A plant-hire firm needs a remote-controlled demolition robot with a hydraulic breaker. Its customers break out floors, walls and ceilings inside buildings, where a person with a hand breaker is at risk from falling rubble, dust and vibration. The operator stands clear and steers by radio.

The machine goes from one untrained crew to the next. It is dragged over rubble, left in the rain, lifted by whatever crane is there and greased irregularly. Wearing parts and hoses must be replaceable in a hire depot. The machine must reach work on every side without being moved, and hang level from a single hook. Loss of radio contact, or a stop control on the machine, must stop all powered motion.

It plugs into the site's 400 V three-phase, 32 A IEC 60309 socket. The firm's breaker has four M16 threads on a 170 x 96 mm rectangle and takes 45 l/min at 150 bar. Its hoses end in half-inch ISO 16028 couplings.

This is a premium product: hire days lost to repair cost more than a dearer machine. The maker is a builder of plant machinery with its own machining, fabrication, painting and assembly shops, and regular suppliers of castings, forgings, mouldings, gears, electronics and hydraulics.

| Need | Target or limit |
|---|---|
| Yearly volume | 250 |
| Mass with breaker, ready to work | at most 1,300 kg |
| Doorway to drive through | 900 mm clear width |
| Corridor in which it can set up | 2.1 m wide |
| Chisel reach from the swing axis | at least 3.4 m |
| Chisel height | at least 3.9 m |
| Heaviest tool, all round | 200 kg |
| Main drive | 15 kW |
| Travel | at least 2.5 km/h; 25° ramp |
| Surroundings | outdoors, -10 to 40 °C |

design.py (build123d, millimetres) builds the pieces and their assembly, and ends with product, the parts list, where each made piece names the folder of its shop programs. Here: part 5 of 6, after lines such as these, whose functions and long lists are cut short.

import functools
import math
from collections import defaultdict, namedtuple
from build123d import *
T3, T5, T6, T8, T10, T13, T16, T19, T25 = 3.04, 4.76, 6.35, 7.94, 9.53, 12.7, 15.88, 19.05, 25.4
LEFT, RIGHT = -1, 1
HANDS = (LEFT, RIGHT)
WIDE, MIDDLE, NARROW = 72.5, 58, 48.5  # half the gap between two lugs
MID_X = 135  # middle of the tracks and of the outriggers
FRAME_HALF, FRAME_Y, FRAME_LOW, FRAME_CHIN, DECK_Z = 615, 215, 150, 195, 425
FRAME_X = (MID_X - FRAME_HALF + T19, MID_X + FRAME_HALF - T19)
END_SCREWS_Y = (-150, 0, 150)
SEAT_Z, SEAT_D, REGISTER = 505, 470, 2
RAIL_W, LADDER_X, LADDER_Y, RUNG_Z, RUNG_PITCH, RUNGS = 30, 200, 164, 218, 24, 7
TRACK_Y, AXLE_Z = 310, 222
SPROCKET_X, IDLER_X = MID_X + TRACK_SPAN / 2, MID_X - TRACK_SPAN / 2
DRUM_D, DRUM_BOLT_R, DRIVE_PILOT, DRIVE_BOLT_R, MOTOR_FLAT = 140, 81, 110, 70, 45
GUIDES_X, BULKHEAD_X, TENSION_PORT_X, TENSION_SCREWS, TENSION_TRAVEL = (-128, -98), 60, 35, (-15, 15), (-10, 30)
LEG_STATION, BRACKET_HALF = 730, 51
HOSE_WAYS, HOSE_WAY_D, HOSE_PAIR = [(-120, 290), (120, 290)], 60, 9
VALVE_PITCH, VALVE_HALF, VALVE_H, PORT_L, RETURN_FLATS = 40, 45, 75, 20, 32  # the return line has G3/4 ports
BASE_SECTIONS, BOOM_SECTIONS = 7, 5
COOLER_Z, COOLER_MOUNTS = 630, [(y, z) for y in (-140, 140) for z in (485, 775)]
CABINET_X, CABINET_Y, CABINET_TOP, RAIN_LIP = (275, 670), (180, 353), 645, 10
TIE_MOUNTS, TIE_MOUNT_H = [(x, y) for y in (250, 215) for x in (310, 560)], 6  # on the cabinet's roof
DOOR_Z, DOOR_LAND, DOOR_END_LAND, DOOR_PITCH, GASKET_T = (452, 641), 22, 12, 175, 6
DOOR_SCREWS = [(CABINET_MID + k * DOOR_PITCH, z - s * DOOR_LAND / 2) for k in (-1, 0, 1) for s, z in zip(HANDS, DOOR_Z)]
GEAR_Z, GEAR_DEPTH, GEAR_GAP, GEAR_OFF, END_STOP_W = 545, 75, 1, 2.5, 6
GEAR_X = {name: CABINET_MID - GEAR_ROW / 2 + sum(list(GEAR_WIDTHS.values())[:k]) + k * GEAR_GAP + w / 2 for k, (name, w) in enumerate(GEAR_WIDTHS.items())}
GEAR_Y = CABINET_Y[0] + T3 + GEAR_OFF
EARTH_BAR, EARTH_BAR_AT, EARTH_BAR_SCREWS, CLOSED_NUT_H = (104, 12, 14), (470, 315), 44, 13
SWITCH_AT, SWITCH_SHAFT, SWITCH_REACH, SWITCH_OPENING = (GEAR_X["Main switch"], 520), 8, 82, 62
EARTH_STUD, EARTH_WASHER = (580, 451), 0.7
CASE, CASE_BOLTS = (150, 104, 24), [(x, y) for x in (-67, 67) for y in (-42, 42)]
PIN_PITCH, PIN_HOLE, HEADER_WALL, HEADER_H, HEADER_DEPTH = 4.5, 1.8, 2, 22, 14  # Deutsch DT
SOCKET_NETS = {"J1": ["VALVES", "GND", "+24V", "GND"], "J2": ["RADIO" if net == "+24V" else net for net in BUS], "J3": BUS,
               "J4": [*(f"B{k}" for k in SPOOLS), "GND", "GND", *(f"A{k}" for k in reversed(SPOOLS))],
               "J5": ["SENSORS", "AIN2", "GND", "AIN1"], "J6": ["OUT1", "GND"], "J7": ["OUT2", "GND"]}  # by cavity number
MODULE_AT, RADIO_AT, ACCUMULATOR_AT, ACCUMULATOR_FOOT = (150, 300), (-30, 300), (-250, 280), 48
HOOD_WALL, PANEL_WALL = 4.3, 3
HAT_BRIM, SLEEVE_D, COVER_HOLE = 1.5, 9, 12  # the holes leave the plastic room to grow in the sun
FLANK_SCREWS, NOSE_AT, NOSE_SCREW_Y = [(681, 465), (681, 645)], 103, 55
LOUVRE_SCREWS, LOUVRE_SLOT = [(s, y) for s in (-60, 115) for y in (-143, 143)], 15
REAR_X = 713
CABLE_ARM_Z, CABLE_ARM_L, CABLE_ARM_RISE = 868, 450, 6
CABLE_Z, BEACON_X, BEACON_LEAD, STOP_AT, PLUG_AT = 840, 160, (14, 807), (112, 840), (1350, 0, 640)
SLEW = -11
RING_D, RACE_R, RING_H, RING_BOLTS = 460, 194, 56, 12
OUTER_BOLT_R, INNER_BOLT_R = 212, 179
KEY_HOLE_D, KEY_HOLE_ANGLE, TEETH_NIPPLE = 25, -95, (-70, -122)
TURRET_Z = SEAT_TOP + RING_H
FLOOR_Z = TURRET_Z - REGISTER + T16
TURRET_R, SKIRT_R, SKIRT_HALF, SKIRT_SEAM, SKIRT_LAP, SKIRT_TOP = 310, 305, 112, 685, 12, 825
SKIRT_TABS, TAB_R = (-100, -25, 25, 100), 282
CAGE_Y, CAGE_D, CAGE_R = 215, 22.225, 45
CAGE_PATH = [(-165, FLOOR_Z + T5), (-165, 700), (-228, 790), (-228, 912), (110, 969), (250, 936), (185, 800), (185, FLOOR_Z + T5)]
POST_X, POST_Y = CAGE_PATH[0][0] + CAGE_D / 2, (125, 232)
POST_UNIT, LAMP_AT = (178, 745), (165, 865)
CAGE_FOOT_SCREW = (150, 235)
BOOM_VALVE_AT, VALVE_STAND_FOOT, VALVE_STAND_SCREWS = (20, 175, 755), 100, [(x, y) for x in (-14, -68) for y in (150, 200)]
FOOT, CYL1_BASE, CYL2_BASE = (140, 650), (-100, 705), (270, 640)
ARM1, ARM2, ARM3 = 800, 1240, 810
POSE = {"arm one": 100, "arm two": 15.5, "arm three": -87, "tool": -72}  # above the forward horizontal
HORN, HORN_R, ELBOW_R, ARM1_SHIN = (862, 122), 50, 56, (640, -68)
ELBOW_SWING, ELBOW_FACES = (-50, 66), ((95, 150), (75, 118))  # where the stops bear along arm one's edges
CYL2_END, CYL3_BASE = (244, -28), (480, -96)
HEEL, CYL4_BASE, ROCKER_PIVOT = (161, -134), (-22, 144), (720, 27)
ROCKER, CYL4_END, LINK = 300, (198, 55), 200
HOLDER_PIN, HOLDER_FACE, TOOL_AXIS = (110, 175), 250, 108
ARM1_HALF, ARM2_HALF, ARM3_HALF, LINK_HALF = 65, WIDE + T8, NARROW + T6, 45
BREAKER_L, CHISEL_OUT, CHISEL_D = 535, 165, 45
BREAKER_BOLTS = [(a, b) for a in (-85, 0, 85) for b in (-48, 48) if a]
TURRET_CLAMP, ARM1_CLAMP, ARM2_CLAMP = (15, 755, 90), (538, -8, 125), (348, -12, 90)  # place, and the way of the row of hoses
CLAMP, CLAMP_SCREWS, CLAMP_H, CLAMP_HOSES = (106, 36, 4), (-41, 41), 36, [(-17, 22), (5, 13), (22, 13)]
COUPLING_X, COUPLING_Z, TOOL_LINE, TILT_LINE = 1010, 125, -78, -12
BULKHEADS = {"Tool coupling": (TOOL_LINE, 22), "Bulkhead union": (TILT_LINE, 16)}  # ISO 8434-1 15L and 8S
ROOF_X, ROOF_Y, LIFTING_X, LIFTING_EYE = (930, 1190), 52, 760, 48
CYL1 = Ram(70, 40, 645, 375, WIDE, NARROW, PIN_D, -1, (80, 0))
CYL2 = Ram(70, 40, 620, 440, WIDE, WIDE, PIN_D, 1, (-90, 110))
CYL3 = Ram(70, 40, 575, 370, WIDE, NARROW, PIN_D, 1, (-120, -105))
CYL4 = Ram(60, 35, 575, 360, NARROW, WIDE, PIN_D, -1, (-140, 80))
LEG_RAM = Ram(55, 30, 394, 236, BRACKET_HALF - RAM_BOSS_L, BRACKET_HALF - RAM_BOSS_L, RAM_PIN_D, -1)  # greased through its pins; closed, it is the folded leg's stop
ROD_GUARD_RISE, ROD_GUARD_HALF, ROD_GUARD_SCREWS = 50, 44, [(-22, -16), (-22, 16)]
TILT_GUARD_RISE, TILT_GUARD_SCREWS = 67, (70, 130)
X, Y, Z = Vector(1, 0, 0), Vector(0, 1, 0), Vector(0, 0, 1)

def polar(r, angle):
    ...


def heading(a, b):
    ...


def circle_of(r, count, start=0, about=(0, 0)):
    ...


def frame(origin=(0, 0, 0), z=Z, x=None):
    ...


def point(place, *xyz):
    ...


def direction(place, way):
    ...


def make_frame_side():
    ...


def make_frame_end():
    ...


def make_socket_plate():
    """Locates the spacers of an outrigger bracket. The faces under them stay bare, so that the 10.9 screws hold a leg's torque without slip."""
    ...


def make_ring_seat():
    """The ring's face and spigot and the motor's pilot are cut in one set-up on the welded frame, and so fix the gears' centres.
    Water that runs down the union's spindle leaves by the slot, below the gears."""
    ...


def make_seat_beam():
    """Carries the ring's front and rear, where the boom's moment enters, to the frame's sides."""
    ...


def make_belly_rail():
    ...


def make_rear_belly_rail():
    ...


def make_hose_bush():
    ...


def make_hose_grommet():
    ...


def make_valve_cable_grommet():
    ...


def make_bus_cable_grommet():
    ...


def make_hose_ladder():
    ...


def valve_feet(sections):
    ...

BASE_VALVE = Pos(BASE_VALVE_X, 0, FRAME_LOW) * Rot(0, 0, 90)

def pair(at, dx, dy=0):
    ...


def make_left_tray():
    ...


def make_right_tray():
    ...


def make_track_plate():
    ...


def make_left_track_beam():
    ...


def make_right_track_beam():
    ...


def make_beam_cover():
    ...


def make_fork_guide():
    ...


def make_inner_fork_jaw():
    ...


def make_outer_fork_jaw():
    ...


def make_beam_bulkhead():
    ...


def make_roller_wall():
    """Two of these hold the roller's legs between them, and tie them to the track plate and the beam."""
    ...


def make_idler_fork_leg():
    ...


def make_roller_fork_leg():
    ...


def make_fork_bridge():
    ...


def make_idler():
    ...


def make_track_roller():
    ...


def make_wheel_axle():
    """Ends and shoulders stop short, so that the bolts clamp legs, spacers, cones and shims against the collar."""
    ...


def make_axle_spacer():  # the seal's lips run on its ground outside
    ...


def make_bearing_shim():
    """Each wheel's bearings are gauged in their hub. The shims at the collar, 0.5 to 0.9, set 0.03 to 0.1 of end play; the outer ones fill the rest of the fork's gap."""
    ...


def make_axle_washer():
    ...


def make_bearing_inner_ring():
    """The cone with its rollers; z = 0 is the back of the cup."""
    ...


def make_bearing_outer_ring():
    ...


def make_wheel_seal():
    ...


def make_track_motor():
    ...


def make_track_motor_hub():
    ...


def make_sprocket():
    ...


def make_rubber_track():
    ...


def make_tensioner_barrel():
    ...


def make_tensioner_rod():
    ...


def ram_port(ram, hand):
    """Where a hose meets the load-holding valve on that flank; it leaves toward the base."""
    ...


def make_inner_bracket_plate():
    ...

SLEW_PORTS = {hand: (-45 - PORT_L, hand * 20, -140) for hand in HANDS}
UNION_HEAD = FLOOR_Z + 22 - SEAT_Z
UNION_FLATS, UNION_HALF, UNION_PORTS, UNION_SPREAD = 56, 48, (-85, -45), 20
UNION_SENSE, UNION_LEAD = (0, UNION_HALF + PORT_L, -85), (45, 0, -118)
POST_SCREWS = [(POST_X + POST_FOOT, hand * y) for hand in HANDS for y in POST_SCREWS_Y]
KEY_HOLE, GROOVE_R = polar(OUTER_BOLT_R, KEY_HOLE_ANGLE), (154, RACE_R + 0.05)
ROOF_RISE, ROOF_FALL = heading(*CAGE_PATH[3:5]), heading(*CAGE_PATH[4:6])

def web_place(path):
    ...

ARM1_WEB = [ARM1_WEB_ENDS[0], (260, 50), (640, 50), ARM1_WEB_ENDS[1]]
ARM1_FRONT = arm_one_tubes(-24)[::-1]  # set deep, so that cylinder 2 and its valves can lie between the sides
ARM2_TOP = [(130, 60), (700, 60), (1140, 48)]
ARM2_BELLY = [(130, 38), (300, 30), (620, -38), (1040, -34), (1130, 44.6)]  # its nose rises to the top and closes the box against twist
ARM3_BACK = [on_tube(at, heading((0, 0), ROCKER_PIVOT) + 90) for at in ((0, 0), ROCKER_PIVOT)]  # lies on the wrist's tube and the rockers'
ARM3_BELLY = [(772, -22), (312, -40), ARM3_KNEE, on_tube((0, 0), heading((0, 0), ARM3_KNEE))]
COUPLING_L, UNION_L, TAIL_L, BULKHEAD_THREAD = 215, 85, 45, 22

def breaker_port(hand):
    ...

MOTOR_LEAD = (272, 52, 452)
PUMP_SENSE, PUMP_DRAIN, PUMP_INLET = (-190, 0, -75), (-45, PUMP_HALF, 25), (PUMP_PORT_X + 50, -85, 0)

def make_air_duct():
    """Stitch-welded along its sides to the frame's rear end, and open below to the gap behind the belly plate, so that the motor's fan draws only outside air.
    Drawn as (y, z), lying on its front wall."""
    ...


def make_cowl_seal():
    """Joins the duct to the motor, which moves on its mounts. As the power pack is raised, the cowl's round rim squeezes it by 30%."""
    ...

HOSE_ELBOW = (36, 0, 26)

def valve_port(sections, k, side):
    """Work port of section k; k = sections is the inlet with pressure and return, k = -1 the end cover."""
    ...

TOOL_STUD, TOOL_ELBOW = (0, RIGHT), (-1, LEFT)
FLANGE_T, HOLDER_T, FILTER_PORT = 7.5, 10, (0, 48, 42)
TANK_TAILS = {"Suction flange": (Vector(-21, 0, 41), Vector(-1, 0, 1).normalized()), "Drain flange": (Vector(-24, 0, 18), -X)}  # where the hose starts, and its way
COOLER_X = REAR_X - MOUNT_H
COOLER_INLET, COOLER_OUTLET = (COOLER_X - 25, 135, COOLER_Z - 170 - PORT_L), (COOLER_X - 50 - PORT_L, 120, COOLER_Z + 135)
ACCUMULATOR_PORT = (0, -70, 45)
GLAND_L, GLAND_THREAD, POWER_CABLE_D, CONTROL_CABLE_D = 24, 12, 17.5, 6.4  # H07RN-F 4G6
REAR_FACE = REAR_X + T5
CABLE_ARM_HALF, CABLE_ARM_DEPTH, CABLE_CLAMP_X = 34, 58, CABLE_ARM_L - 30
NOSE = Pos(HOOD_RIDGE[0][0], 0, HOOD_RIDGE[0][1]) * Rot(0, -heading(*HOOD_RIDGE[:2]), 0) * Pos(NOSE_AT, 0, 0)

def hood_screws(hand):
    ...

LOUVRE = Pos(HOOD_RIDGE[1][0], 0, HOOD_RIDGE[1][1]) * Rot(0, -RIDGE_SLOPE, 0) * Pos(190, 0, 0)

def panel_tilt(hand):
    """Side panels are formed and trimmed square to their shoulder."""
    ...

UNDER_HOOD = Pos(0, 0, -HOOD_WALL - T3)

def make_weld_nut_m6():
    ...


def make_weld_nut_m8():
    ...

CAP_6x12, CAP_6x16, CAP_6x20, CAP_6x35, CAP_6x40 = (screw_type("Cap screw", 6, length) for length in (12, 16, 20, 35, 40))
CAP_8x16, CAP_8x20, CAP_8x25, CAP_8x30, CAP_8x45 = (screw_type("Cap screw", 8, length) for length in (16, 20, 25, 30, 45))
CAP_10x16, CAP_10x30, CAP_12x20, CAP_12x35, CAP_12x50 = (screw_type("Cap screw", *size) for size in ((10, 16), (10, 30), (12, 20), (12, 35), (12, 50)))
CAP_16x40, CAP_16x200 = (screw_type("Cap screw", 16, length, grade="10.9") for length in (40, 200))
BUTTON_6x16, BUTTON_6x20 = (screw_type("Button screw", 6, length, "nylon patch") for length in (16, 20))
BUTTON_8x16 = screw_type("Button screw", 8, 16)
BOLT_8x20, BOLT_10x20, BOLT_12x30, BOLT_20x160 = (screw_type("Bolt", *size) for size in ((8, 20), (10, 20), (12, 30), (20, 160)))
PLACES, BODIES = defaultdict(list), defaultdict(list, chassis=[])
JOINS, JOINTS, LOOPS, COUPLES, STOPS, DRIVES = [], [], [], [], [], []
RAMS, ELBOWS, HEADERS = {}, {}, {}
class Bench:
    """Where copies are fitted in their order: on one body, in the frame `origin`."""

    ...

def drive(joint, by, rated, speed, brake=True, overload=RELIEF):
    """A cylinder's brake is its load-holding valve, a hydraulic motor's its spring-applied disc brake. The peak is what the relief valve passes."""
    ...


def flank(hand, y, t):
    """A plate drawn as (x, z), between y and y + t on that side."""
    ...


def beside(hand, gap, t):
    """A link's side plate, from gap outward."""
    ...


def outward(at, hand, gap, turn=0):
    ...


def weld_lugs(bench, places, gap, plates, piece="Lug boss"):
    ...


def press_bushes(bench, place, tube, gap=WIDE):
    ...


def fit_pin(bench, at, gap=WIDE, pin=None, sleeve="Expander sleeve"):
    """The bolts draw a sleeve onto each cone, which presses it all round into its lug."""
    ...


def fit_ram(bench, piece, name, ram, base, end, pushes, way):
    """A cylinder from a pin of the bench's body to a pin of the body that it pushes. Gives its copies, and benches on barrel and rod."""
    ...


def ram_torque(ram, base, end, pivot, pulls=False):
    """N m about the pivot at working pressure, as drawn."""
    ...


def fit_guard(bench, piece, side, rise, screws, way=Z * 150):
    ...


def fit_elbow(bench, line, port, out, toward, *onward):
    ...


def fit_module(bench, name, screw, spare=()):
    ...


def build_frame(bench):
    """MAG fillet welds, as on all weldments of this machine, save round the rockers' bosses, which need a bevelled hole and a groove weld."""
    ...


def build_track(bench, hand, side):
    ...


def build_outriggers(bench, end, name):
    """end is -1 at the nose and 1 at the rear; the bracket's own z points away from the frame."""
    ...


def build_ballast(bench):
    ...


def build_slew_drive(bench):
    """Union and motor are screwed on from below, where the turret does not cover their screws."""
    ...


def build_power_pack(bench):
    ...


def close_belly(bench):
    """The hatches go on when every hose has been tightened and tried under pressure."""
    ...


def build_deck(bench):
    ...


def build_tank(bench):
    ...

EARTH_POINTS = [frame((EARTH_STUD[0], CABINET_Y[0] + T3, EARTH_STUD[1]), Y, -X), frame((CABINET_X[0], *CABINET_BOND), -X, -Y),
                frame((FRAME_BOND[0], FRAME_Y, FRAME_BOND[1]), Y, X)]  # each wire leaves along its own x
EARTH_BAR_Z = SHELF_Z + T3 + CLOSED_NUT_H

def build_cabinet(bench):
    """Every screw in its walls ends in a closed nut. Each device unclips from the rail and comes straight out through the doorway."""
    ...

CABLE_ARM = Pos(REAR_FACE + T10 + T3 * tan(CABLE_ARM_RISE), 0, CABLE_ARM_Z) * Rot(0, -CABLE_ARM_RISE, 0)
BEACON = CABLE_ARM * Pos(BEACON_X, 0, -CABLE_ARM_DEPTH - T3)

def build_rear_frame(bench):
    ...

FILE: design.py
def meeting(a, reach_a, b, reach_b):
    """Where two bars from a and b meet, left of the line from a to b."""
    span = (b - a).length
    return a + polar(reach_a, heading(a, b) + math.degrees(math.acos((reach_a ** 2 + span ** 2 - reach_b ** 2) / (2 * reach_a * span))))


TURRET = Rot(0, 0, SLEW)
BOOM = TURRET * frame(z=Y, x=-X)
AT_ARM1 = Pos(*FOOT) * Rot(0, 0, POSE["arm one"])
AT_ARM2 = Pos(point(AT_ARM1, ARM1, 0)) * Rot(0, 0, POSE["arm two"])
AT_ARM3 = Pos(point(AT_ARM2, ARM2, 0)) * Rot(0, 0, POSE["arm three"])
AT_TOOL = Pos(point(AT_ARM3, ARM3, 0)) * Rot(0, 0, POSE["tool"])
ROCKER_ROOT, LINK_END = point(AT_ARM3, *ROCKER_PIVOT), point(AT_TOOL, *HOLDER_PIN)
ROCKER_TIP = meeting(ROCKER_ROOT, ROCKER, LINK_END, LINK)
AT_ROCKER = Pos(ROCKER_ROOT) * Rot(0, 0, heading(ROCKER_ROOT, ROCKER_TIP))
AT_LINK = Pos(ROCKER_TIP) * Rot(0, 0, heading(ROCKER_TIP, LINK_END))
AT_BREAKER = AT_TOOL * frame((HOLDER_FACE + T19, TOOL_AXIS, 0), X, Y)


def weld_box(bench, side, gap, t, tubes, webs, last="Pivot tube"):
    """Two side plates with pivot tubes and webs between them. Gives the plates and the tubes."""
    left = bench.put(side, beside(LEFT, gap, t))
    tubes = [Pos(x, y) * Rot(0, 0, nipple_way) for x, y, nipple_way in tubes]
    sleeves = [bench.put(last if at is tubes[-1] else "Pivot tube", at, Z * 140, weld=left) for at in tubes]
    between = [bench.put(piece, place, Z * 150, weld=left) for piece, place in webs]
    return [left, bench.put(side, beside(RIGHT, gap, t), Z * 60, weld=sleeves + between)], list(zip(tubes, sleeves))


def weld_pads(bench, clamp, gap, plates):
    for hand, plate in zip(HANDS, plates):
        bench.put("Clamp pad", outward(clamp, hand, gap, clamp[2]), hand * Z * 30, weld=plate)


def fit_clamps(bench, clamp, gap):
    for hand in HANDS:
        seat = bench.on(outward(clamp, hand, gap, clamp[2]))
        seat.put("Hose clamp", way=Z * 20)
        seat.screw(CAP_8x45, [(x, 0, CLAMP_H) for x in CLAMP_SCREWS])


def build_turret(bench):
    turret = bench.aside(TURRET, "turret")
    floor = turret.put("Turret floor", Pos(0, 0, TURRET_Z - REGISTER))
    upright = Bench("turret", BOOM, turret.steps)
    cheeks = [upright.put("Turret cheek", beside(hand, WIDE, T13), Y * 30, weld=floor) for hand in HANDS]
    weld_lugs(upright, [FOOT, CYL1_BASE, CYL2_BASE], WIDE, cheeks, "Dark lug boss")
    turret.put("Grease nipple", Pos(*TEETH_NIPPLE, FLOOR_Z), Z * 20)
    turret.put("Key hole plug", Pos(KEY_HOLE + Z * FLOOR_Z), Z * 20, press=floor)
    bench.take("turret", turret, Z * 120)
    bench.on(TURRET, "turret").screw(CAP_12x35, [(*p, FLOOR_Z) for p in circle_of(INNER_BOLT_R, RING_BOLTS, 15)])
    fit_clamps(bench.on(BOOM, "turret"), TURRET_CLAMP, WIDE + T13)


def build_boom(bench):
    boom = bench.on(BOOM, "turret")
    arm1, arm2, arm3, tool = (boom.on(place, name) for place, name in zip((AT_ARM1, AT_ARM2, AT_ARM3, AT_TOOL), POSE))

    arm = arm1.aside()
    webs = [("Arm one web", web_place(ARM1_WEB)), ("Arm one front", web_place(ARM1_FRONT))]
    sides, tubes = weld_box(arm, "Arm one side", ARM1_HALF - T8, T8, [(0, 0, 100), (ARM1, 0, 30)], webs, "Elbow tube")
    JOINS.extend([piece + "-1", tube, "weld"] for piece, _ in webs for _, tube in tubes)
    weld_lugs(arm, [HORN], NARROW, sides)
    weld_pads(arm, ARM1_CLAMP, ARM1_HALF, sides)
    for at, tube in tubes:
        press_bushes(arm, at, tube)
    arm1.take("arm one", arm, X * 250)
    fit_pin(boom, FOOT)
    fit_clamps(arm1, ARM1_CLAMP, ARM1_HALF + T25)
    end = point(AT_ARM1, *HORN)
    ram, _, _ = fit_ram(boom, "Cylinder 1", "cylinder 1", CYL1, CYL1_BASE, end, "arm one", Vector(-160, 60))
    fit_pin(boom, CYL1_BASE)
    fit_pin(arm1, HORN, NARROW)
    arm1.joint("arm one", "arm one", on="turret", range=[-62, 38])
    drive("arm one", ram, ram_torque(CYL1, CYL1_BASE, end, FOOT, pulls=True), 25)

    arm = arm2.aside()
    sides, _ = weld_box(arm, "Arm two side", WIDE, T8, [], [("Arm two top", web_place(ARM2_TOP)), ("Arm two belly", web_place(ARM2_BELLY))])
    JOINS.append(["Arm two belly-1", "Arm two top-1", "weld"])
    lugs = weld_lugs(arm, [(0, 0)], WIDE, sides, "Elbow boss") | weld_lugs(arm, [CYL2_END, CYL3_BASE, (ARM2, 0)], WIDE, sides)
    for hand, side in zip(HANDS, sides):
        for piece, at, turn in (("Elbow doubler", (0, 0), 5), ("Arm two doubler", (ARM2, 0), 180)):
            arm.put(piece, Pos(*at) * Rot(0, 0, turn) * beside(hand, ARM2_HALF, T6), hand * Z * 30, weld=[side, lugs[at, hand]])
        stop = arm.put("Elbow stop", beside(hand, WIDE - T16, T16), -X * 250, weld=side)
        STOPS.extend({"joint": "arm two", "at": at, "between": [stop, f"Arm one side-{1 + (hand > 0)}"]} for at in ELBOW_SWING)
        arm.put("Coupling bracket", frame((COUPLING_X - T10 * (hand == LEFT), 0, 0), -hand * X, hand * Z), hand * Z * 30, weld=side)
        arm.put("Coupling roof", frame((sum(ROOF_X) / 2, ROOF_Y, hand * ARM2_HALF), Y, -hand * X), hand * Z * 100, weld=side)
    crest = arm.on(Pos(*ARM2_TOP[1]) * Rot(0, 0, heading(*ARM2_TOP[1:])) * Pos(LIFTING_X - ARM2_TOP[1][0], T6))
    saddle = crest.put("Lug saddle", frame(z=Y, x=X), Y * 30, weld=[*sides, "Arm two top-1"])
    crest.put("Lifting lug", Pos(0, 0, -T10 / 2), Y * 30, weld=saddle)
    weld_pads(arm, ARM2_CLAMP, ARM2_HALF, sides)
    arm2.take("arm two", arm, X * 200)
    fit_pin(arm2, (0, 0), pin="Elbow pin", sleeve="Elbow sleeve")
    end = point(AT_ARM2, *CYL2_END)
    ram, _, on_rod = fit_ram(boom, "Cylinder 2", "cylinder 2", CYL2, CYL2_BASE, end, "arm two", X * 150)
    fit_pin(boom, CYL2_BASE)
    fit_pin(arm2, CYL2_END)
    fit_guard(on_rod, "Long rod guard", -CYL2.side, ROD_GUARD_RISE, ROD_GUARD_SCREWS, Z * 60)
    fit_clamps(arm2, ARM2_CLAMP, ARM2_HALF + T25)
    arm2.joint("arm two", "arm two", on="arm one", range=list(ELBOW_SWING))  # cylinder 2 stands on the turret, so its stroke alone does not bound the elbow
    drive("arm two", ram, ram_torque(CYL2, CYL2_BASE, end, AT_ARM2.position), 25)

    arm = arm3.aside()
    webs = [("Arm three back", web_place(ARM3_BACK)), ("Arm three belly", web_place(ARM3_BELLY))]
    sides, tubes = weld_box(arm, "Arm three side", NARROW, T6, [(0, 0, 180), (*ROCKER_PIVOT, 45), (ARM3, 0, -40)], webs)
    (_, wrist), (_, rocker_tube), _ = tubes
    JOINS.extend([["Arm three back-1", wrist, "weld"], ["Arm three back-1", rocker_tube, "weld"], ["Arm three belly-1", wrist, "weld"]])
    weld_lugs(arm, [HEEL, CYL4_BASE], NARROW, sides)
    for at, tube in tubes:
        press_bushes(arm, at, tube)
    arm2.take("arm three", arm, X * 300)
    fit_pin(arm2, (ARM2, 0))
    base, end = point(AT_ARM2, *CYL3_BASE), point(AT_ARM3, *HEEL)
    ram, _, _ = fit_ram(boom.on(body="arm two"), "Cylinder 3", "cylinder 3", CYL3, base, end, "arm three", Vector(-60, -120))
    fit_pin(arm2, CYL3_BASE)
    fit_pin(arm3, HEEL, NARROW)
    for hand in HANDS:
        for piece, (y, size) in BULKHEADS.items():
            arm2.put(piece, frame((COUPLING_X, y, hand * COUPLING_Z), X), X * 50)
            arm2.put(f"Lock nut M{size}", frame((COUPLING_X - T10, y, hand * COUPLING_Z), -X), [-X * 40, hand * Z * 150])
    arm3.joint("arm three", "arm three", on="arm two", range=[-9, 111])
    drive("arm three", ram, ram_torque(CYL3, base, end, AT_ARM3.position), 35)

    holder = tool.aside()
    plate = holder.put("Holder plate", frame((HOLDER_FACE, TOOL_AXIS, 0), X, Y))
    cheeks = [holder.put("Holder cheek", beside(hand, WIDE, T10), -X * 30, weld=plate) for hand in HANDS]
    weld_lugs(holder, [(0, 0), HOLDER_PIN], WIDE, cheeks, "Dark lug boss")
    hammer = Bench("tool", BOOM * AT_BREAKER, holder.steps)
    breaker = hammer.unit("Breaker", "Chisel", "chisel", way=X * 300)
    hammer.screw(CAP_16x40, [(*p, -T19) for p in BREAKER_BOLTS], -Z)
    hammer.joint("chisel", "chisel", (0, 0, BREAKER_L), kind="slide", range=[0, 25])
    drive("chisel", breaker, 9000, 1600, brake=False)  # a free piston strikes the chisel, and the work pushes it back
    tool.take("breaker on its holder", holder, Vector(100, 200))
    fit_pin(tool, (0, 0))

    rockers, rocker_pins = boom.on(AT_ROCKER, "rockers"), [(0, 0), CYL4_END, (ROCKER, 0)]
    base, end = point(AT_ARM3, *CYL4_BASE), point(AT_ROCKER, *CYL4_END)
    ram, on_barrel, on_rod = fit_ram(boom.on(body="arm three"), "Cylinder 4", "cylinder 4", CYL4, base, end, "rockers", X * 200)
    fit_pin(arm3, CYL4_BASE, NARROW)
    link = boom.aside(AT_LINK, "link")
    for at, tube in weld_box(link, "Link plate", LINK_HALF - T10, T10, [(0, 0, 180), (LINK, 0, 90)], [])[1]:
        press_bushes(link, at, tube)
    boom.take("link", link, X * 200)
    fit_pin(tool, HOLDER_PIN)
    for hand, side in zip(HANDS, ("left", "right")):
        rocker = rockers.aside()
        plate = rocker.put("Rocker", beside(hand, WIDE, T19))
        for at in rocker_pins:
            rocker.put("Lug boss", outward(at, hand, WIDE), hand * Z * 30, weld=plate)
        rockers.take(side + " rocker", rocker, hand * Z * 60)
    for at in rocker_pins:
        fit_pin(rockers, at)
    fit_guard(on_rod, "Rod guard", -CYL4.side, ROD_GUARD_RISE, ROD_GUARD_SCREWS, Z * 60)
    fit_guard(on_barrel, "Tilt cylinder guard", -CYL4.side, TILT_GUARD_RISE, [(x, 0) for x in TILT_GUARD_SCREWS])
    tool.joint("tool tilt", "tool", on="arm three", range=[-110, 40])
    rockers.joint("rockers", "rockers", on="arm three")
    rockers.joint("link", "link", (ROCKER, 0))
    tool.loop("link", "tool", HOLDER_PIN)
    link_lever = lambda pivot: (pivot - ROCKER_TIP).cross((LINK_END - ROCKER_TIP).normalized()).length
    drive("tool tilt", ram, ram_torque(CYL4, base, end, ROCKER_ROOT, pulls=True) * link_lever(AT_TOOL.position) / link_lever(ROCKER_ROOT), 50)


BOOM_VALVE = frame(BOOM_VALVE_AT, X, -Z)


def on_post(hand):
    return frame((POST_X + T6, hand * POST_UNIT[0], POST_UNIT[1]), X, Z)


def on_lamp(hand):
    return frame((POST_X, hand * LAMP_AT[0], LAMP_AT[1]), -X, Z)


def dress_turret(bench):
    turret = bench.on(TURRET, "turret")
    apron = turret.aside()
    lower = apron.put("Lower skirt", Pos(0, 0, FLOOR_Z))
    for angle in SKIRT_TABS:
        apron.put("Skirt tab", Pos(0, 0, FLOOR_Z) * Rot(0, 0, angle), -Z * 20, weld=lower)
    upper = apron.put("Upper skirt", Pos(0, 0, SKIRT_SEAM), Z * 30, weld=lower)
    apron.put("Skirt ledge", Pos(0, 0, SKIRT_TOP - T5) * Rot(0, 0, -74), Z * 20, weld=upper)
    turret.take("skirt", apron, [Z * 400, X * 450])
    turret.screw(CAP_8x16, [polar(TAB_R, angle) + Z * (FLOOR_Z + T5) for angle in SKIRT_TABS])
    stand = turret.aside()
    upright = stand.put("Valve stand", frame((BOOM_VALVE_AT[0], 0, 0), -X, Z))
    for y in (-VALVE_HALF, VALVE_HALF - T6):
        stand.put("Stand gusset", flank(RIGHT, BOOM_VALVE_AT[1] + y, T6), -X * 30, weld=upright)
    stand.put("Boom valve bank", BOOM_VALVE, X * 30)
    stand.on(BOOM_VALVE).screw(BUTTON_8x16, [(*p, -T6) for p in valve_feet(BOOM_SECTIONS)], -Z)
    fit_elbow(stand.on(BOOM_VALVE), "tool", valve_port(BOOM_SECTIONS, *TOOL_ELBOW) - Z * PORT_L, Z, polar(1, -18))
    turret.take("boom valves", stand, Z * 300)
    turret.screw(CAP_8x16, [(*p, FLOOR_Z + T6) for p in VALVE_STAND_SCREWS])
    for hand, side in zip(HANDS, ("Left", "Right")):
        cage = turret.aside()
        plane = frame((0, hand * CAGE_Y, 0), -Y, X)
        post = cage.put(side + " guard post", frame((POST_X, 0, 0), X, Z))
        tube = cage.put("Guard tube", plane, hand * Y * 60, weld=post)
        foot, screw = (CAGE_PATH[-1][0], hand * CAGE_Y), (CAGE_FOOT_SCREW[0], hand * CAGE_FOOT_SCREW[1])
        cage.put("Guard foot", Pos(*foot, FLOOR_Z) * Rot(0, 0, heading(foot, screw)), -Z * 20, weld=tube)
        ridge = Vector(CAGE_PATH[4]) + polar(CAGE_D / 2 / math.cos(math.radians(ROOF_RISE - ROOF_FALL) / 2), 90 + (ROOF_RISE + ROOF_FALL) / 2)
        cage.put(side + " guard roof", plane * Pos(ridge) * Rot(0, 0, ROOF_RISE) * Rot(-90, 0, 0), Z * 30, weld=tube)
        lamp, seat = cage.on(on_lamp(hand)), cage.on(on_post(hand))
        lamp.put("Work lamp", way=Z * 60)
        lamp.screw(CAP_6x16, [(*p, -T6) for p in pair((0, 0), 0, 18)], -Z)
        if hand == RIGHT:
            fit_module(seat, "turret control module", CAP_6x35, spare=("J1", "J2"))
        else:
            seat.put("Grease gun", way=[Z * 30, -Y * 150])
            seat.screw(CAP_6x16, [(*p, HOLDER_T) for p in CASE_BOLTS], Z, Z * 120, -Y * 200)
        turret.take(side.lower() + " turret guard", cage, Z * 330 if hand == RIGHT else [Z * 30, -X * 520])
        turret.screw(CAP_8x16, [(*screw, FLOOR_Z + T5)], Z, Z * 230, hand * Y * 250)
        turret.screw(CAP_8x16, [(*p, FLOOR_Z + T6) for p in POST_SCREWS if p[1] * hand > 0], Z, Z * 15, X * (40 if hand == RIGHT else 140), Z * 215, hand * Y * 300)


def screw_cover(bench, sleeve, places):
    for place in places:
        seat = bench.on(place)
        seat.put(sleeve, way=Z * 12)
        seat.screw(BUTTON_6x16 if sleeve == "Hood sleeve" else BUTTON_6x20, [(0, 0, HAT_BRIM)])

def build_hood(bench):
    door, outside = bench.aside(), CABINET_Y[1] + HOOD_WALL + PANEL_WALL
    sheet = door.put("Cabinet door", flank(RIGHT, outside - T3, T3))
    door.put("Door gasket", flank(RIGHT, outside - T3 - GASKET_T, GASKET_T), -Y * 20, glue=sheet)
    hub = Vector(SWITCH_AT[0], outside, SWITCH_AT[1])
    handle = door.unit("Switch bezel", "Switch handle", "main switch", frame(hub, Y, Z), Y * 50)
    door.put("Lock nut M22", frame(hub - Y * T3, -Y), -Y * 50)
    door.joint("main switch", "main switch", hub, Y, range=[0, 90], holds_by=handle)
    bench.take("cabinet door", door, Y * 100)
    screw_cover(bench, "Panel sleeve", [frame((x, outside, z), Y) for x, z in DOOR_SCREWS])
    nose = bench.aside()
    strip = nose.on(NOSE * UNDER_HOOD)
    stay = strip.put("Nose stay")
    strip.weld_nuts(stay, 6, [(0, hand * NOSE_SCREW_Y, 0) for hand in HANDS], -Z)
    nose.put("Nose plate", Pos(0, 0, DECK_Z), -Z * 20, weld=stay)
    bench.take("nose plate with stay", nose, Z * 100)
    bench.screw(BOLT_8x20, [(FRAME_X[0] - T19 / 2, y, DECK_Z + T5) for y in END_SCREWS_Y])
    for hand, side in zip(HANDS, ("Left", "Right")):
        cover = bench.aside()
        half = cover.put(side + " hood")
        cover.put(side + " side panel", panel_tilt(hand).inverse(), hand * Y * 220, glue=half)
        bench.take(side.lower() + " cover", cover, hand * Y * 420)
        screw_cover(bench, "Hood sleeve", hood_screws(hand))
    louvre = bench.on(LOUVRE)
    louvre.put("Louvre panel", way=Vector(40, 0, 60))
    louvre.screw(BUTTON_6x20, [(*p, T5) for p in LOUVRE_SCREWS])


def build_robot():
    line = Bench("chassis")
    build_frame(line)
    build_deck(line)
    build_track(line, LEFT, "left")
    build_track(line, RIGHT, "right")
    build_outriggers(line, -1, "front")
    build_slew_drive(line)
    build_power_pack(line)
    build_tank(line)
    build_cabinet(line)
    build_rear_frame(line)
    build_outriggers(line, 1, "rear")
    build_turret(line)
    build_boom(line)
    dress_turret(line)
    close_belly(line)
    build_hood(line)
    build_ballast(line)
    lay_chassis_hoses()
    lay_boom_hoses()
    lay_cables()
    return line.steps


# ================================================================ hoses and cables
HARNESSES = []
CHASSIS = Location()
HOSES = {11: "DN5 350 bar", 13: "DN6 400 bar", 22: "DN12 280 bar compact, bend radius 70", 27: "DN19 return, 45 bar, bend radius 80", 32: "DN25 suction"}  # by outside diameter
FREE_LENGTHS = {  # from end to hold to end
    "suction hose": [310], "case drain hose": [335], "pump sense hose": [190], "turret sense hose": [550], "pressure hose": [320], "turret feed hose": [345],
    "turret return hose": [420], "slew left hose": [180], "left tension hose": [445], "left track A hose": [570, 315], "front left outrigger A hose": [220, 485],
    "rear left outrigger A hose": [570, 565, 495], "left track B hose": [625, 315], "front left outrigger B hose": [175, 495],
    "rear left outrigger B hose": [630, 550, 485], "slew right hose": [235], "right tension hose": [445], "right track A hose": [570, 315],
    "front right outrigger A hose": [220, 485], "rear right outrigger A hose": [570, 565, 495], "right track B hose": [625, 315],
    "front right outrigger B hose": [175, 495], "rear right outrigger B hose": [630, 550, 485], "boom feed hose": [625], "boom return hose": [780],
    "boom sense hose": [108], "tool left hose": [620, 740, 660, 622], "cylinder 3 left hose": [575, 675, 670, 590], "cylinder 4 left hose": [565, 630, 710, 620],
    "cylinder 1 left hose": [725], "cylinder 2 left hose": [1220], "tilt left hose": [635], "breaker left hose": [1640], "tool right hose": [207, 740, 660, 622],
    "cylinder 3 right hose": [490, 675, 670, 590], "cylinder 4 right hose": [475, 630, 710, 620], "cylinder 1 right hose": [700], "cylinder 2 right hose": [1235],
    "tilt right hose": [635], "breaker right hose": [1640], "radio cable": [250], "chassis bus cable": [310, 305], "chassis valve cable": [270, 440],
    "boom valve cable": [335], "oil sensor cable": [225], "pressure sensor cable": [90], "right lamp cable": [175], "left lamp cable": [780], "return hose": [640, 555],
    "filter hose": [204], "left accumulator hose": [435], "right accumulator hose": [435], "mains cable": [390, 465, 475, 32], "mains cores": [175, 225],
    "motor cable": [375, 32], "motor cores": [150, 225], "switch to line contactor": [100], "line to reversing contactor": [95], "contactor to starter": [100],
    "cabinet earth": [260], "frame earth": [172], "supply earth": [170], "switch to fuses": [90], "fuses to supply": [355], "fuses to phase relay": [195],
    "supply to protector": [80], "protector to relay": [95], "protector to starter": [100], "relay to overload": [65], "overload to phase relay": [60],
    "contactor coils": [85], "contactor auxiliary": [115], "relay to line contactor": [235], "mirror contacts": [75], "relay feedback": [150], "stop cable": [400, 285],
    "supply cable": [225, 22], "supply cores": [105, 135], "start cable": [150, 320], "turret bus cable": [300], "fan cable": [305, 260, 160],
    "warning lamp cable": [315, 260, 610],
}


def end(on, at, out, place=CHASSIS, by="fitting", **more):
    return {"on": on, "by": by, "at": point(place, *at), "out": direction(place, out), **more}


def hold(by, at, along, place=CHASSIS):
    return {"by": by, "at": point(place, *at), "along": direction(place, along)}


def tie(hand, side, rung, d):
    """A hose of that diameter, tied to the inner (-1) or outer (1) face of a hose ladder."""
    return {"tie": f"Hose ladder-{1 + (hand > 0)}", "at": (LADDER_X, hand * (LADDER_Y + T3 / 2 + side * (d + T3 + 1) / 2), RUNG_Z + rung * RUNG_PITCH), "along": X}


def on_roof(*numbers):
    """A thin cable, tied to those mounts on the cabinet."""
    return [{"tie": f"Tie mount-{k}", "at": (*TIE_MOUNTS[k - 1], CABINET_TOP + TIE_MOUNT_H + 3.3), "along": X} for k in numbers]


def via(place, *points):
    return [point(place, *p) for p in points]


def run(name, start, way, finish, after, cover=None, **contents):
    """A harness from one end to the other, along points and holds."""
    lengths, holds = iter(FREE_LENGTHS.get(name, ())), {}
    stations = ["a", next(lengths, 0)]
    for station in way:
        if isinstance(station, dict):
            holds[f"h{len(holds) + 1}"] = station
        stations += [f"h{len(holds)}", next(lengths, 0)] if isinstance(station, dict) else [Vector(station)]
    HARNESSES.append({"name": name, "after": after, "ends": {"a": start, "b": finish}, "holds": holds,
                      "runs": [{"via": stations + ["b"], "cover": cover} if cover else stations + ["b"]], **contents})


def hose(name, d, start, way, finish, after="@power pack", cover=None):
    run(name + " hose", start, way, finish, after, cover, cables=[{"kind": f"black hydraulic hose {HOSES[d]}", "d": d, "from": "a", "to": "b"}])


def cable(name, kind, start, way, finish, cores, after="@cable arm"):
    """cores: net, pin at the start, pin at the finish, colour, amps."""
    run(name + " cable", start, way, finish, after, cables=[{"kind": kind, "from": "a", "to": "b", "cores": [[net, str(a), str(b), *rest] for net, a, b, *rest in cores]}])


def ram_end(name, ram, hand):
    copy, place = RAMS[name]
    return end(copy, ram_port(ram, hand), -X, place)


def elbow_end(line):
    copy, place = ELBOWS[line]
    return end(copy, HOSE_ELBOW, X, place)


def bushed(way, hand, s):
    """One of the two hoses in a bush of the frame's end."""
    return hold(f"Hose bush-{1 + 2 * (way > 0) + (hand > 0)}", (MID_X + way * (FRAME_HALF - T19 / 2), hand * HOSE_WAYS[1][0], HOSE_WAYS[1][1] + s * HOSE_PAIR), way * X)


def lay_chassis_hoses():
    """What lies deep in the frame is plumbed while the frame is still open above."""
    bank, last = "Chassis valve bank-1", "@rear outriggers"
    port = lambda k, side: end(bank, valve_port(BASE_SECTIONS, k, side), Z, BASE_VALVE)
    back = lambda y: end(bank, (y, -VALVE_HALF, 40), -Y, BASE_VALVE)
    pump = lambda at, out: end("Pump-1", at, out, PLACES["Pump"][0])
    tank = lambda piece: end(piece + "-1", *TANK_TAILS[piece], PLACES[piece][0])
    hose("suction", 32, tank("Suction flange"), [(215, -100, 388), (130, -98, 328)], pump(PUMP_INLET, X), "@oil tank")
    hose("case drain", 13, pump(PUMP_DRAIN, Y), [(80, 118, 335), (160, 122, 365), (250, 104, 392)], tank("Drain flange"), "@oil tank")
    hose("pump sense", 11, back(-20), [], pump(PUMP_SENSE, -X))
    hose("turret sense", 11, back(-60), [(-185, -45, 235), (-150, 30, 262), (-95, 110, 345), (-35, 125, 410)], end("Rotary union-1", UNION_SENSE, Y, Pos(0, 0, SEAT_Z)))
    hose("pressure", 22, elbow_end("pump"), [(-150, 92, 340), (-250, 140, 320)], port(BASE_SECTIONS, -1))
    hose("return", 27, port(BASE_SECTIONS, 1), [(-300, 164, 345), (-200, 174, 384), tie(RIGHT, 1, 6, 27), (540, 152, 332), (638, 138, 358)], end("Oil cooler-1", COOLER_INLET, -Z), last)
    hose("filter", 27, end("Oil cooler-1", COOLER_OUTLET, -X), [(530, 110, 742)], end("Return filter-1", FILTER_PORT, Y, PLACES["Return filter"][0]), last)
    for name, side, z, x in zip(("turret feed", "turret return"), HANDS, UNION_PORTS, (-245, -280)):
        hose(name, 22, port(-1, side), [(x, -148, SEAT_Z + z - 95), (-130, -100, SEAT_Z + z - 48)], elbow_end(name))
    for hand, side in zip(HANDS, ("left", "right")):
        mirrored = lambda *way: [p if isinstance(p, dict) else (p[0], hand * p[1], p[2]) for p in way]
        hose(f"slew {side}", 13, port(3, hand), mirrored((-285 - 20 * hand, 12, 335 + 10 * hand)), end("Slew motor-1", SLEW_PORTS[hand], -X, PLACES["Slew motor"][0]))
        hose(f"{side} accumulator", 11, end(f"Accumulator-{1 + (hand > 0)}", ACCUMULATOR_PORT, -Y, PLACES["Accumulator"][hand > 0]),
             mirrored((-244, 125, 450), (-212, 72, 350), (-200, 72, 225)), back(hand * 87), last)
        hose(f"{side} tension", 11, back(hand * 110), mirrored((-100, 115, 195), (0, 140, 200), (TENSION_PORT_X, 200, AXLE_Z)),
             end(f"Tensioner barrel-{1 + (hand > 0)}", (TENSION_PORT_X, hand * (TRACK_Y - 26), AXLE_Z), -hand * Y), cover="spiral")
        for line, s in zip("AB", HANDS):
            hose(f"{side} track {line}", 13, port(3 + 2 * hand, s), mirrored((-245 - 10 * s, 85, 308 + 12 * s), (-120, 145, 250 + 9 * s), (20, 176, 245 + 8 * s), tie(hand, 1, s > 0, 13)),
                 end(f"Track motor-{1 + (hand > 0)}", (SPROCKET_X - MOTOR_FLAT, hand * 184, AXLE_Z + 18 * s), -X))
            for way, name, k in ((-1, "front", 3), (1, "rear", 1)):
                leg, (y, z) = f"{name} {side} outrigger", HOSE_WAYS[1]
                inside = [(-245 - 10 * s, 48, 308 + 12 * s), (-110, 95, 245 + 9 * s), (40, 148, 252 + 8 * s), tie(hand, -1, 2 + (s > 0), 11), (550, 150, 298 + 8 * s)] if way > 0 else [(-385, y, z + 12 - 8 * s)]
                bracket = [(MID_X + way * x, *p) for x, *p in ((LEG_STATION - 50, y - 8, z + 8 * s * way), (LEG_STATION - 5 - 14 * s * way, y + 5, 350), (LEG_STATION - 24 * s * way, 195, 378))]
                hose(f"{leg} {line}", 11, port(3 + k * hand, s), mirrored(*inside, bushed(way, hand, s * way), *bracket), ram_end(leg + " cylinder", LEG_RAM, -s * hand),
                     last if way > 0 else "@power pack")


def clamped(level, hand, k):
    """Hose k in the clamp of the turret (0), of arm one (1) or of arm two (2)."""
    number = 2 * level + (hand > 0)
    return hold(f"Hose clamp-{number + 1}", (CLAMP_HOSES[k][0], 0, CLAMP_H / 2), -hand * Y, PLACES["Hose clamp"][number])


def lay_boom_hoses():
    last = "@right turret guard"
    port = lambda k, side: end("Boom valve bank-1", valve_port(BOOM_SECTIONS, k, side), Z, TURRET * BOOM_VALVE)
    for name, s in zip(("boom feed", "boom return"), HANDS):
        hose(name, 22, end("Rotary union spindle-1", (-UNION_SPREAD * s, -UNION_FLATS / 2, SEAT_Z + UNION_HEAD), -Y, TURRET),
             via(TURRET, (-UNION_SPREAD * s + 3, -95, 612), (105, -172 - 14 * s, 614), (205 + 10 * s, -110 - 8 * s, 620), (236 + 14 * s, 20, 630), (205 + 10 * s, 125 + 15 * s, 635)), port(BOOM_SECTIONS, s), last)
    hose("boom sense", 11, end("Rotary union spindle-1", (UNION_SPREAD, UNION_FLATS / 2, SEAT_Z + UNION_HEAD), Y, TURRET), [],
         end("Boom valve bank-1", (126, -VALVE_HALF, 11), -Y, TURRET * BOOM_VALVE), last)
    for hand, side in zip(HANDS, ("left", "right")):
        copy = 1 + (hand > 0)
        along = lambda link, *points: via(BOOM * link, *[(x, y, hand * z) for x, y, z in points])
        lines = (("tool", 0, along(AT_ARM2, (600, -50, 124), (800, -72, 125)), end(f"Tool coupling-{copy}", (COUPLING_X - TAIL_L, TOOL_LINE, hand * COUPLING_Z), -X, BOOM * AT_ARM2)),
                 ("cylinder 3", 4, along(AT_ARM2, (580, -18, 98), (740, -62, 80), (830, -76, 45)), ram_end("cylinder 3", CYL3, hand)),
                 ("cylinder 4", 3, along(AT_ARM2, (700, 0, 124)), end(f"Bulkhead union-{copy}", (COUPLING_X - TAIL_L, TILT_LINE, hand * COUPLING_Z), -X, BOOM * AT_ARM2)))
        for k, (name, section, tail, finish) in enumerate(lines):
            shift, d = CLAMP_HOSES[k]
            z0, z1 = BOOM_VALVE_AT[2] - valve_port(BOOM_SECTIONS, section, hand).X, TURRET_CLAMP[1] + shift
            bulge = math.copysign(13, z0 - z1)
            behind = [(200, 115, z0), (235, 20, (z0 + z1) / 2), (195, -90, z1), (100, -118, z1)] if hand == LEFT else [(180, 180, z0 + bulge), (245, 125, (z0 + z1) / 2), (185, 100, z1 - bulge), (90, 112, z1 - bulge / 4)]
            start = port(section, hand)
            if name == "tool":
                start, behind = (elbow_end("tool"), [(100, 117, z1 + 28)]) if hand == RIGHT else (port(*TOOL_STUD), [(195, 150, z0), *behind[1:]])
            loops = along(Location(), (130, z1 + 25, 104), (245 - shift, 870 + shift / 2, 104)) + along(AT_ARM1, (400 - shift / 2, -132 + shift, 107))
            elbow = along(AT_ARM1, (660, 52 + shift, 116), (770 + shift / 2, 15 + shift, 140 - shift)) + along(AT_ARM2, (140, 5 + shift, 140 - shift), (245, shift - 6, 125))
            hose(f"{name} {side}", d, start, [*via(TURRET, *behind), clamped(0, hand, k), *loops, clamped(1, hand, k), *elbow, clamped(2, hand, k), *tail], finish, last)
        hose(f"cylinder 1 {side}", 13, port(1, hand), via(TURRET, (190 + 15 * hand, 130 + 20 * hand, 795), (205 + 10 * hand, 40 * hand + 25, 825 + 15 * hand), (115 + 5 * hand, 56 * hand, 905 + 5 * hand)), ram_end("cylinder 1", CYL1, hand), last)
        hose(f"cylinder 2 {side}", 13, port(2, hand), via(TURRET, (225 + 10 * hand, 130 + 20 * hand, 745), (255, 60 + 10 * hand, 690), (170, 20 + 25 * hand, 660), (0, 46 * hand, 640),
                                                         (-140, 38 * hand, 603), (-205, 38 * hand, 660), (-212, 36 * hand, 850)), ram_end("cylinder 2", CYL2, hand), last)
        hose(f"tilt {side}", 13, end(f"Bulkhead union-{copy}", (COUPLING_X + UNION_L, TILT_LINE, hand * COUPLING_Z), X, BOOM * AT_ARM2),
             along(AT_ARM3, (25, 5, 125), (110, 88, 100), (260, 108, 50)), ram_end("cylinder 4", CYL4, hand), last)
        arc = via(TURRET, *[(x, hand * 135, z) for x, z in ((-1465, 1700), (-1696, 1600), (-1838, 1405), (-1807, 1190), (-1612, 1000), (-1460, 860))])
        hose(f"breaker {side}", 22, end(f"Tool coupling-{copy}", (COUPLING_X + COUPLING_L, TOOL_LINE, hand * COUPLING_Z), X, BOOM * AT_ARM2), arc,
             end("Breaker-1", *breaker_port(hand), BOOM * AT_BREAKER), last)


PHASES = [("L1", "brown"), ("L2", "black"), ("L3", "grey"), ("PE", "green-yellow")]
COLOURS = "white brown green yellow grey pink blue red black violet grey-pink red-blue white-green brown-green white-yellow yellow-brown white-grey grey-brown".split()


def terminals(gear, row, pitch=8, shift=0):
    """Rows 1 to 3 lie above the middle of a device's front, -1 to -3 below."""
    z = GEAR_Z + (16 * row + math.copysign(6, row) if row else 0)
    return end(gear + "-1", (GEAR_X[gear] + shift, GEAR_Y + GEAR_DEPTH + 6 * (row == 0), z), Y, by="ferrule", row=X, pitch=pitch)


def earth_terminal(k):
    return end("Earth bar-1", (EARTH_BAR_AT[0] + 18 * (k - 1.5), EARTH_BAR_AT[1], EARTH_BAR_Z + EARTH_BAR[2]), Z, by="ferrule", row=X)


def link(name, start, finish, reach, wires, sag=0):
    """Single wires in the cabinet, in a bow that stands so far off the devices."""
    bow = (start["at"] + finish["at"]) / 2 + Y * reach - Z * sag
    run(name, start, [bow], finish, "@cabinet", wires=[[net, f"a.{k}", f"b.{k}", size, amps] for k, (net, size, amps) in enumerate(wires, 1)])


def forked_cable(name, kind, start, way, stripped, cores, size, branches):
    """The jacket ends inside the cabinet, and the cores go on to two places. A branch is its cores' numbers, then its way and its end."""
    cable(name, kind, start, way, {"by": "strip", "at": way[-1]["at"] + way[-1]["along"] * stripped, "along": way[-1]["along"]}, cores)
    harness = HARNESSES[-1]
    harness["wires"] = []
    for to, (numbers, *points, finish), length in zip("cd", branches, FREE_LENGTHS.get(name + " cores", (0, 0))):
        harness["ends"][to] = finish
        harness["runs"].append(["b", length, *map(Vector, points), to])
        harness["wires"] += [[net, f"b.{k}", f"{to}.{numbers.index(k) + 1}", f"{size} mm2 {colour}", amps] for net, _, k, colour, amps in cores if k in numbers]
    return harness


def power_cable(name, start, way, stripped, phases, earth):
    cores = [(net, k, k, colour, 28 * (net != "PE")) for k, (net, colour) in enumerate(PHASES, 1)]
    forked_cable(name, "4x6 rubber cable", start, way, stripped, cores, 6, [((1, 2, 3), *phases), ((4,), *earth)])["cables"][0]["d"] = POWER_CABLE_D


def plug(board, ref, **more):
    copy, place = HEADERS[f"Control board-{board}", ref]
    return end(copy, (0, 0, HEADER_H - HEADER_DEPTH), Z, place, f"Deutsch {len(SOCKET_NETS[ref])}", row=direction(place, X), keyed="key and label", **more)


def lay_cables():
    last = "@right turret guard"
    phases = lambda size, amps, count=3: [(net, f"{size} mm2 {colour}", amps) for net, colour in PHASES[:count]]
    control = lambda *nets: [(net, "0.75 mm2 " + ("blue" if net == "GND" else "red"), 0.2) for net in nets]
    pinned = lambda ref, amps: [(net, k, k, COLOURS[k - 1], a) for k, (net, a) in enumerate(zip(SOCKET_NETS[ref], amps), 1) if a]
    gland = lambda piece, number, way=-Z: hold(f"{piece}-{number}", (0, 0, (GLAND_L - GLAND_THREAD) / 2), way, PLACES[piece][number - 1])
    grommet = lambda piece: hold(piece + "-1", (0, 0, -T8 / 2), -Z, PLACES[piece][0])

    power_cable("mains", end("Mains plug-1", PLUG_AT, Z, by="screw", drawn="Mains plug-1"),
                [(1290, 0, 850), hold("Cable clamp-1", (CABLE_CLAMP_X, 0, CABLE_Z - CABLE_ARM_Z), -X, CABLE_ARM), gland("Power gland", 3), (645, 45, 838), (625, 170, 812), (614, 286, 740),
                 gland("Power gland", 1)], 32, [(613, 314, 540), (626, 305, 500), terminals("Main switch", -3)], [(585, 330, 560), (510, 328, 525), earth_terminal(3)])
    power_cable("motor", end("Electric motor-1", MOTOR_LEAD, Y, by="lead"), [(252, 150, 474), (218, 212, 522), (198, 270, 555), gland("Power gland", 2)], 32,
                [(385, 310, 594), terminals("Soft starter", 3)], [(410, 325, 548), earth_terminal(1)])
    link("switch to line contactor", terminals("Main switch", 2), terminals("Line contactor", 2), 32, phases(6, 28))
    link("line to reversing contactor", terminals("Line contactor", -3), terminals("Reversing contactor", -3, shift=16), 35, phases(6, 28))
    link("contactor to starter", terminals("Reversing contactor", -3, shift=-24), terminals("Soft starter", -3), 35, phases(6, 28))
    lug = lambda k: end(f"Earth lock washer-{k + 1}", (0, 0, EARTH_WASHER), X, EARTH_POINTS[k], "ring M6", row=direction(EARTH_POINTS[k], Z))
    bond = lambda size: [["PE", "a.1", "b.1", f"{size} mm2 green-yellow", 0]]
    run("cabinet earth", earth_terminal(2), [(495, 330, 505), (530, 300, 465), (528, 225, 452)], lug(0), "@cabinet", wires=bond(6))
    run("frame earth", lug(1), [(250, 222, 452)], lug(2), "@cable arm", wires=bond(6))
    run("supply earth", earth_terminal(0), [(400, 318, 500)], terminals("Power supply", -3), "@cabinet", wires=bond(1.5))
    link("switch to fuses", terminals("Main switch", 1), terminals("Fuse terminals", -1), 32, phases(6, 1))
    link("fuses to supply", terminals("Fuse terminals", 1), terminals("Power supply", 1), 60, phases(1.5, 1, 2))
    link("fuses to phase relay", terminals("Fuse terminals", 3), terminals("Phase relay", 3, 5), 35, phases(1.5, 0.1))
    link("supply to protector", terminals("Power supply", 3, shift=-12), terminals("Circuit protector", 3), 28, [("24V", "2.5 mm2 red", 8.7), ("GND", "2.5 mm2 blue", 8.7)])
    link("protector to relay", terminals("Circuit protector", 1, 5), terminals("Safety relay", -2, 5), 30, [("ARMED", "0.75 mm2 red", 3.2), *control("CONTROL", "GND")])
    link("protector to starter", terminals("Circuit protector", -2, 5), terminals("Soft starter", -2), 38, control("CONTROL", "GND"))
    link("relay to overload", terminals("Safety relay", 1), terminals("Soft starter", 0, shift=-8), 25, control("RUN"))
    link("overload to phase relay", terminals("Soft starter", 0, shift=4), terminals("Phase relay", 0), 25, control("READY"))
    link("contactor coils", terminals("Phase relay", -2), terminals("Reversing contactor", -2), 28, control("STRAIGHT", "CROSSED"))
    link("contactor auxiliary", terminals("Reversing contactor", 1), terminals("Soft starter", 1), 28, control("GO", "GND"))
    link("relay to line contactor", terminals("Safety relay", 2, 5), terminals("Line contactor", 1), 42, control("LINE", "GND", "CHECK1"), -6)
    link("mirror contacts", terminals("Line contactor", 0), terminals("Reversing contactor", 0, shift=20), 25, control("CHECK2"))
    link("relay feedback", terminals("Reversing contactor", -1), terminals("Safety relay", -1, shift=6), 32, control("CHECK3"))
    cable("stop", "4x0.75 cable", end("Stop button-1", (REAR_FACE - 30, *STOP_AT), -X, by="lead"),
          [(620, 118, 847), (575, 180, 815), (560, 300, 722), gland("Control gland", 1), (520, 336, 596), (405, 338, 612)],
          terminals("Safety relay", 3, 5), [(f"STOP{k}", k, k, COLOURS[k], 0.05) for k in (1, 2, 3, 4)])
    forked_cable("supply", "4x0.75 cable", plug(1, "J1"), [(135, 272, 530), (205, 300, 510), gland("Control gland", 2)], 22, pinned("J1", (3.2, 4, 4.8, 4)), 0.75,
                 [((2, 3, 4), (340, 305, 488), terminals("Circuit protector", -3, 5)), ((1,), (360, 312, 482), terminals("Safety relay", -3))])
    cable("radio", "4x0.34 screened cable", plug(1, "J2"), [(118, 258, 545), (45, 270, 565)], end("Radio module-1", (30, -20, 40), Z, Pos(*RADIO_AT, DECK_Z), "M12 4"),
          [("RADIO", 4, 1, "brown", 0.1), ("CANH", 3, 2, "white", 0.05), ("GND", 5, 3, "blue", 0.1), ("CANL", 6, 4, "black", 0.05)])
    cable("start", "4x0.75 cable", terminals("Safety relay", 0, 5), [(360, 312, 538), gland("Control gland", 3, Z), (170, 308, 552), (50, 315, 565)],
          end("Radio module-1", (30, 20, 40), Z, Pos(*RADIO_AT, DECK_Z), "M12 4", keyed="B-coded"), [(net, k, k, COLOURS[k], 0.05) for k, net in enumerate(("START1", "START2", "HOLD1", "HOLD2"), 1)])
    bus = pinned("J3", (3.2, 2.5, 0.05, 1.7, 2.5, 0.05))
    cable("chassis bus", "6x0.75 screened cable", plug(1, "J3"), [(135, 290, 550), (72, 285, 520), grommet("Bus cable grommet"), (100, 110, 440), (118, 35, 398)],
          end("Rotary union-1", UNION_LEAD, X, PLACES["Rotary union"][0], "lead"), bus)
    cable("turret bus", "6x0.75 screened cable", plug(2, "J3"), via(TURRET, (-50, 185, 735), (-55, 130, 670), (-25, 85, 618)),
          end("Rotary union spindle-1", (-UNION_SPREAD, UNION_FLATS / 2, SEAT_Z + UNION_HEAD), Y, TURRET, "lead"), bus, last)
    coils = lambda sections: pinned("J4", [1.6 if net == "GND" else 0.8 * (int(net[1:]) <= sections) for net in SOCKET_NETS["J4"]])
    cable("chassis valve", "18x0.5 cable", plug(1, "J4", fitted_in_place=True), [(95, 322, 545), (45, 280, 520), grommet("Valve cable grommet"), (-40, 140, 430), (-115, 55, 270), (-150, 58, 205)],
          end("Chassis valve bank-1", (60, -VALVE_HALF, 40), -Y, BASE_VALVE, "M23 19"), coils(BASE_SECTIONS + 1))
    cable("boom valve", "12x0.5 cable", plug(2, "J4"), via(TURRET, (-15, 148, 690), (-55, 160, 648), (-95, 178, 700)), end("Boom valve bank-1", (15, 0, 0), -Z, TURRET * BOOM_VALVE, "M17 17"), coils(BOOM_SECTIONS), last)
    cable("oil sensor", "4x0.34 cable", plug(1, "J5"), [(205, 235, 540), (218, 160, 549)],
          end("Oil sensor-1", (0, 0, 20), Z, PLACES["Oil sensor"][0], "M12 4", keyed="label"), pinned("J5", [0.05] * 4))
    cable("pressure sensor", "4x0.34 cable", plug(2, "J5"), [], end("Boom valve bank-1", (-20, 20, 0), -Z, TURRET * BOOM_VALVE, "M12 4"), pinned("J5", [0.05] * 4), last)
    cable("fan", "2x0.75 cable", plug(1, "J6"), [(190, 350, 545), (238, 282, 642), *on_roof(1, 2), (640, 245, 668)],
          end("Oil cooler-1", (COOLER_X - 25, 165, COOLER_Z + 60), Y, by="Deutsch 2"), pinned("J6", (3, 3)))
    cable("warning lamp", "2x0.75 cable", plug(1, "J7", fitted_in_place=True), [(215, 350, 540), (250, 250, 640), *on_roof(3, 4), (630, 200, 700), (665, 175, 805), (675, 50, 810), (REAR_X + 10, *BEACON_LEAD), (860, 16, 845)],
          end("Warning lamp-1", (0, 0, 0), Z, BEACON, "lead"), pinned("J7", (0.13, 0.13)))
    lamp = lambda hand: end(f"Work lamp-{1 + (hand > 0)}", (0, 0, 0), -Z, TURRET * on_lamp(hand), "lead")
    cable("right lamp", "2x0.75 cable", plug(2, "J7"), via(TURRET, (-65, 155, 825)), lamp(RIGHT), pinned("J7", (0.75, 0.75)), last)
    cable("left lamp", "2x0.75 cable", plug(2, "J6"), via(TURRET, (-62, 128, 750), (-60, 115, 645), (-62, 70, 620), (-62, -85, 620), (-58, -140, 680), (-50, -160, 880), (-110, -165, 880)),
          lamp(LEFT), pinned("J6", (0.75, 0.75)), last)


def cord_hank():
    """The coiled extension cord that is carried on the cable arm."""
    turns = [(x, s * y, z) for y, z in ((40, 12), (24, 12), (36, 27), (20, 28), (28, 42)) for s, run_x in ((1, (60, 240, 420)), (-1, (420, 240, 60)))
             for x, y in [*zip(run_x, (y, 0.7 * y, y)), (run_x[-1] + s * y, 0)]]
    return {"d": 13, "finish": "#f4602c plastic", "through": [["chassis", point(CABLE_ARM, *p)] for p in turns]}


def cord_strap(x):
    """An elastic cord round the hank and the arm."""
    half = [(0, -CABLE_ARM_DEPTH - 5), (36, -CABLE_ARM_DEPTH - 4), (43, -CABLE_ARM_DEPTH + 8), (42, 5), (36, 36), (22, 53)]
    return {"d": 8, "finish": "#1b1c1e rubber", "through": [["chassis", point(CABLE_ARM, x, s * y, z)] for s in HANDS for y, z in half[::-s]]}


def copies(piece, shape):
    return [place * shape for place in PLACES[piece]]


if __name__ == "__main__":
    order = build_robot()
    assembly = Compound(children=[
        *copies("Frame side", make_frame_side()),  # Frame side
        *copies("Frame end", make_frame_end()),  # Frame end
        *copies("Belly rail", make_belly_rail()),  # Belly rail
        *copies("Rear belly rail", make_rear_belly_rail()),  # Rear belly rail
        *copies("Hose ladder", make_hose_ladder()),  # Hose ladder
        *copies("Socket plate", make_socket_plate()),  # Socket plate
        *copies("Air duct", make_air_duct()),  # Air duct
        *copies("Cowl seal", make_cowl_seal()),  # Cowl seal
        *copies("Seat beam", make_seat_beam()),  # Seat beam
        *copies("Ring seat", make_ring_seat()),  # Ring seat
        *copies("Hose bush", make_hose_bush()),  # Hose bush
        *copies("Hose grommet", make_hose_grommet()),  # Hose grommet
        *copies("Valve cable grommet", make_valve_cable_grommet()),  # Valve cable grommet
        *copies("Bus cable grommet", make_bus_cable_grommet()),  # Bus cable grommet
        *copies("Left tray", make_left_tray()),  # Left tray
        *copies("Weld nut M8", make_weld_nut_m8()),  # Weld nut M8
        *copies("Weld nut M6", make_weld_nut_m6()),  # Weld nut M6

        *copies("Right tray", make_right_tray()),  # Right tray
        *copies("Track plate", make_track_plate()),  # Track plate
        *copies("Beam bulkhead", make_beam_bulkhead()),  # Beam bulkhead
        *copies("Fork guide", make_fork_guide()),  # Fork guide
        *copies("Inner fork jaw", make_inner_fork_jaw()),  # Inner fork jaw
        *copies("Roller wall", make_roller_wall()),  # Roller wall
        *copies("Left track beam", make_left_track_beam()),  # Left track beam
        *copies("Outer fork jaw", make_outer_fork_jaw()),  # Outer fork jaw
        *copies("Fork bridge", make_fork_bridge()),  # Fork bridge
        *copies("Idler fork leg", make_idler_fork_leg()),  # Idler fork leg
        *copies("Tensioner barrel", make_tensioner_barrel()),  # Tensioner barrel
        *copies("Tensioner rod", make_tensioner_rod()),  # Tensioner rod
        *copies("Wheel axle", make_wheel_axle()),  # Wheel axle
        *copies("Idler", make_idler()),  # Idler
        *copies("Bearing inner ring", make_bearing_inner_ring()),  # Bearing inner ring
        *copies("Bearing outer ring", make_bearing_outer_ring()),  # Bearing outer ring
        *copies("Bearing shim", make_bearing_shim()),  # Bearing shim
        *copies("Wheel seal", make_wheel_seal()),  # Wheel seal
        *copies("Axle spacer", make_axle_spacer()),  # Axle spacer
        *copies("Axle washer", make_axle_washer()),  # Axle washer
        *copies("Roller fork leg", make_roller_fork_leg()),  # Roller fork leg
        *copies("Track roller", make_track_roller()),  # Track roller
        *copies("Beam cover", make_beam_cover()),  # Beam cover
        *copies("Track motor", make_track_motor()),  # Track motor
        *copies("Track motor hub", make_track_motor_hub()),  # Track motor hub
        *copies("Sprocket", make_sprocket()),  # Sprocket
        *copies("Rubber track", make_rubber_track()),  # Rubber track
        *copies("Right track beam", make_right_track_beam()),  # Right track beam
        *copies("Inner bracket plate", make_inner_bracket_plate()),  # Inner bracket plate
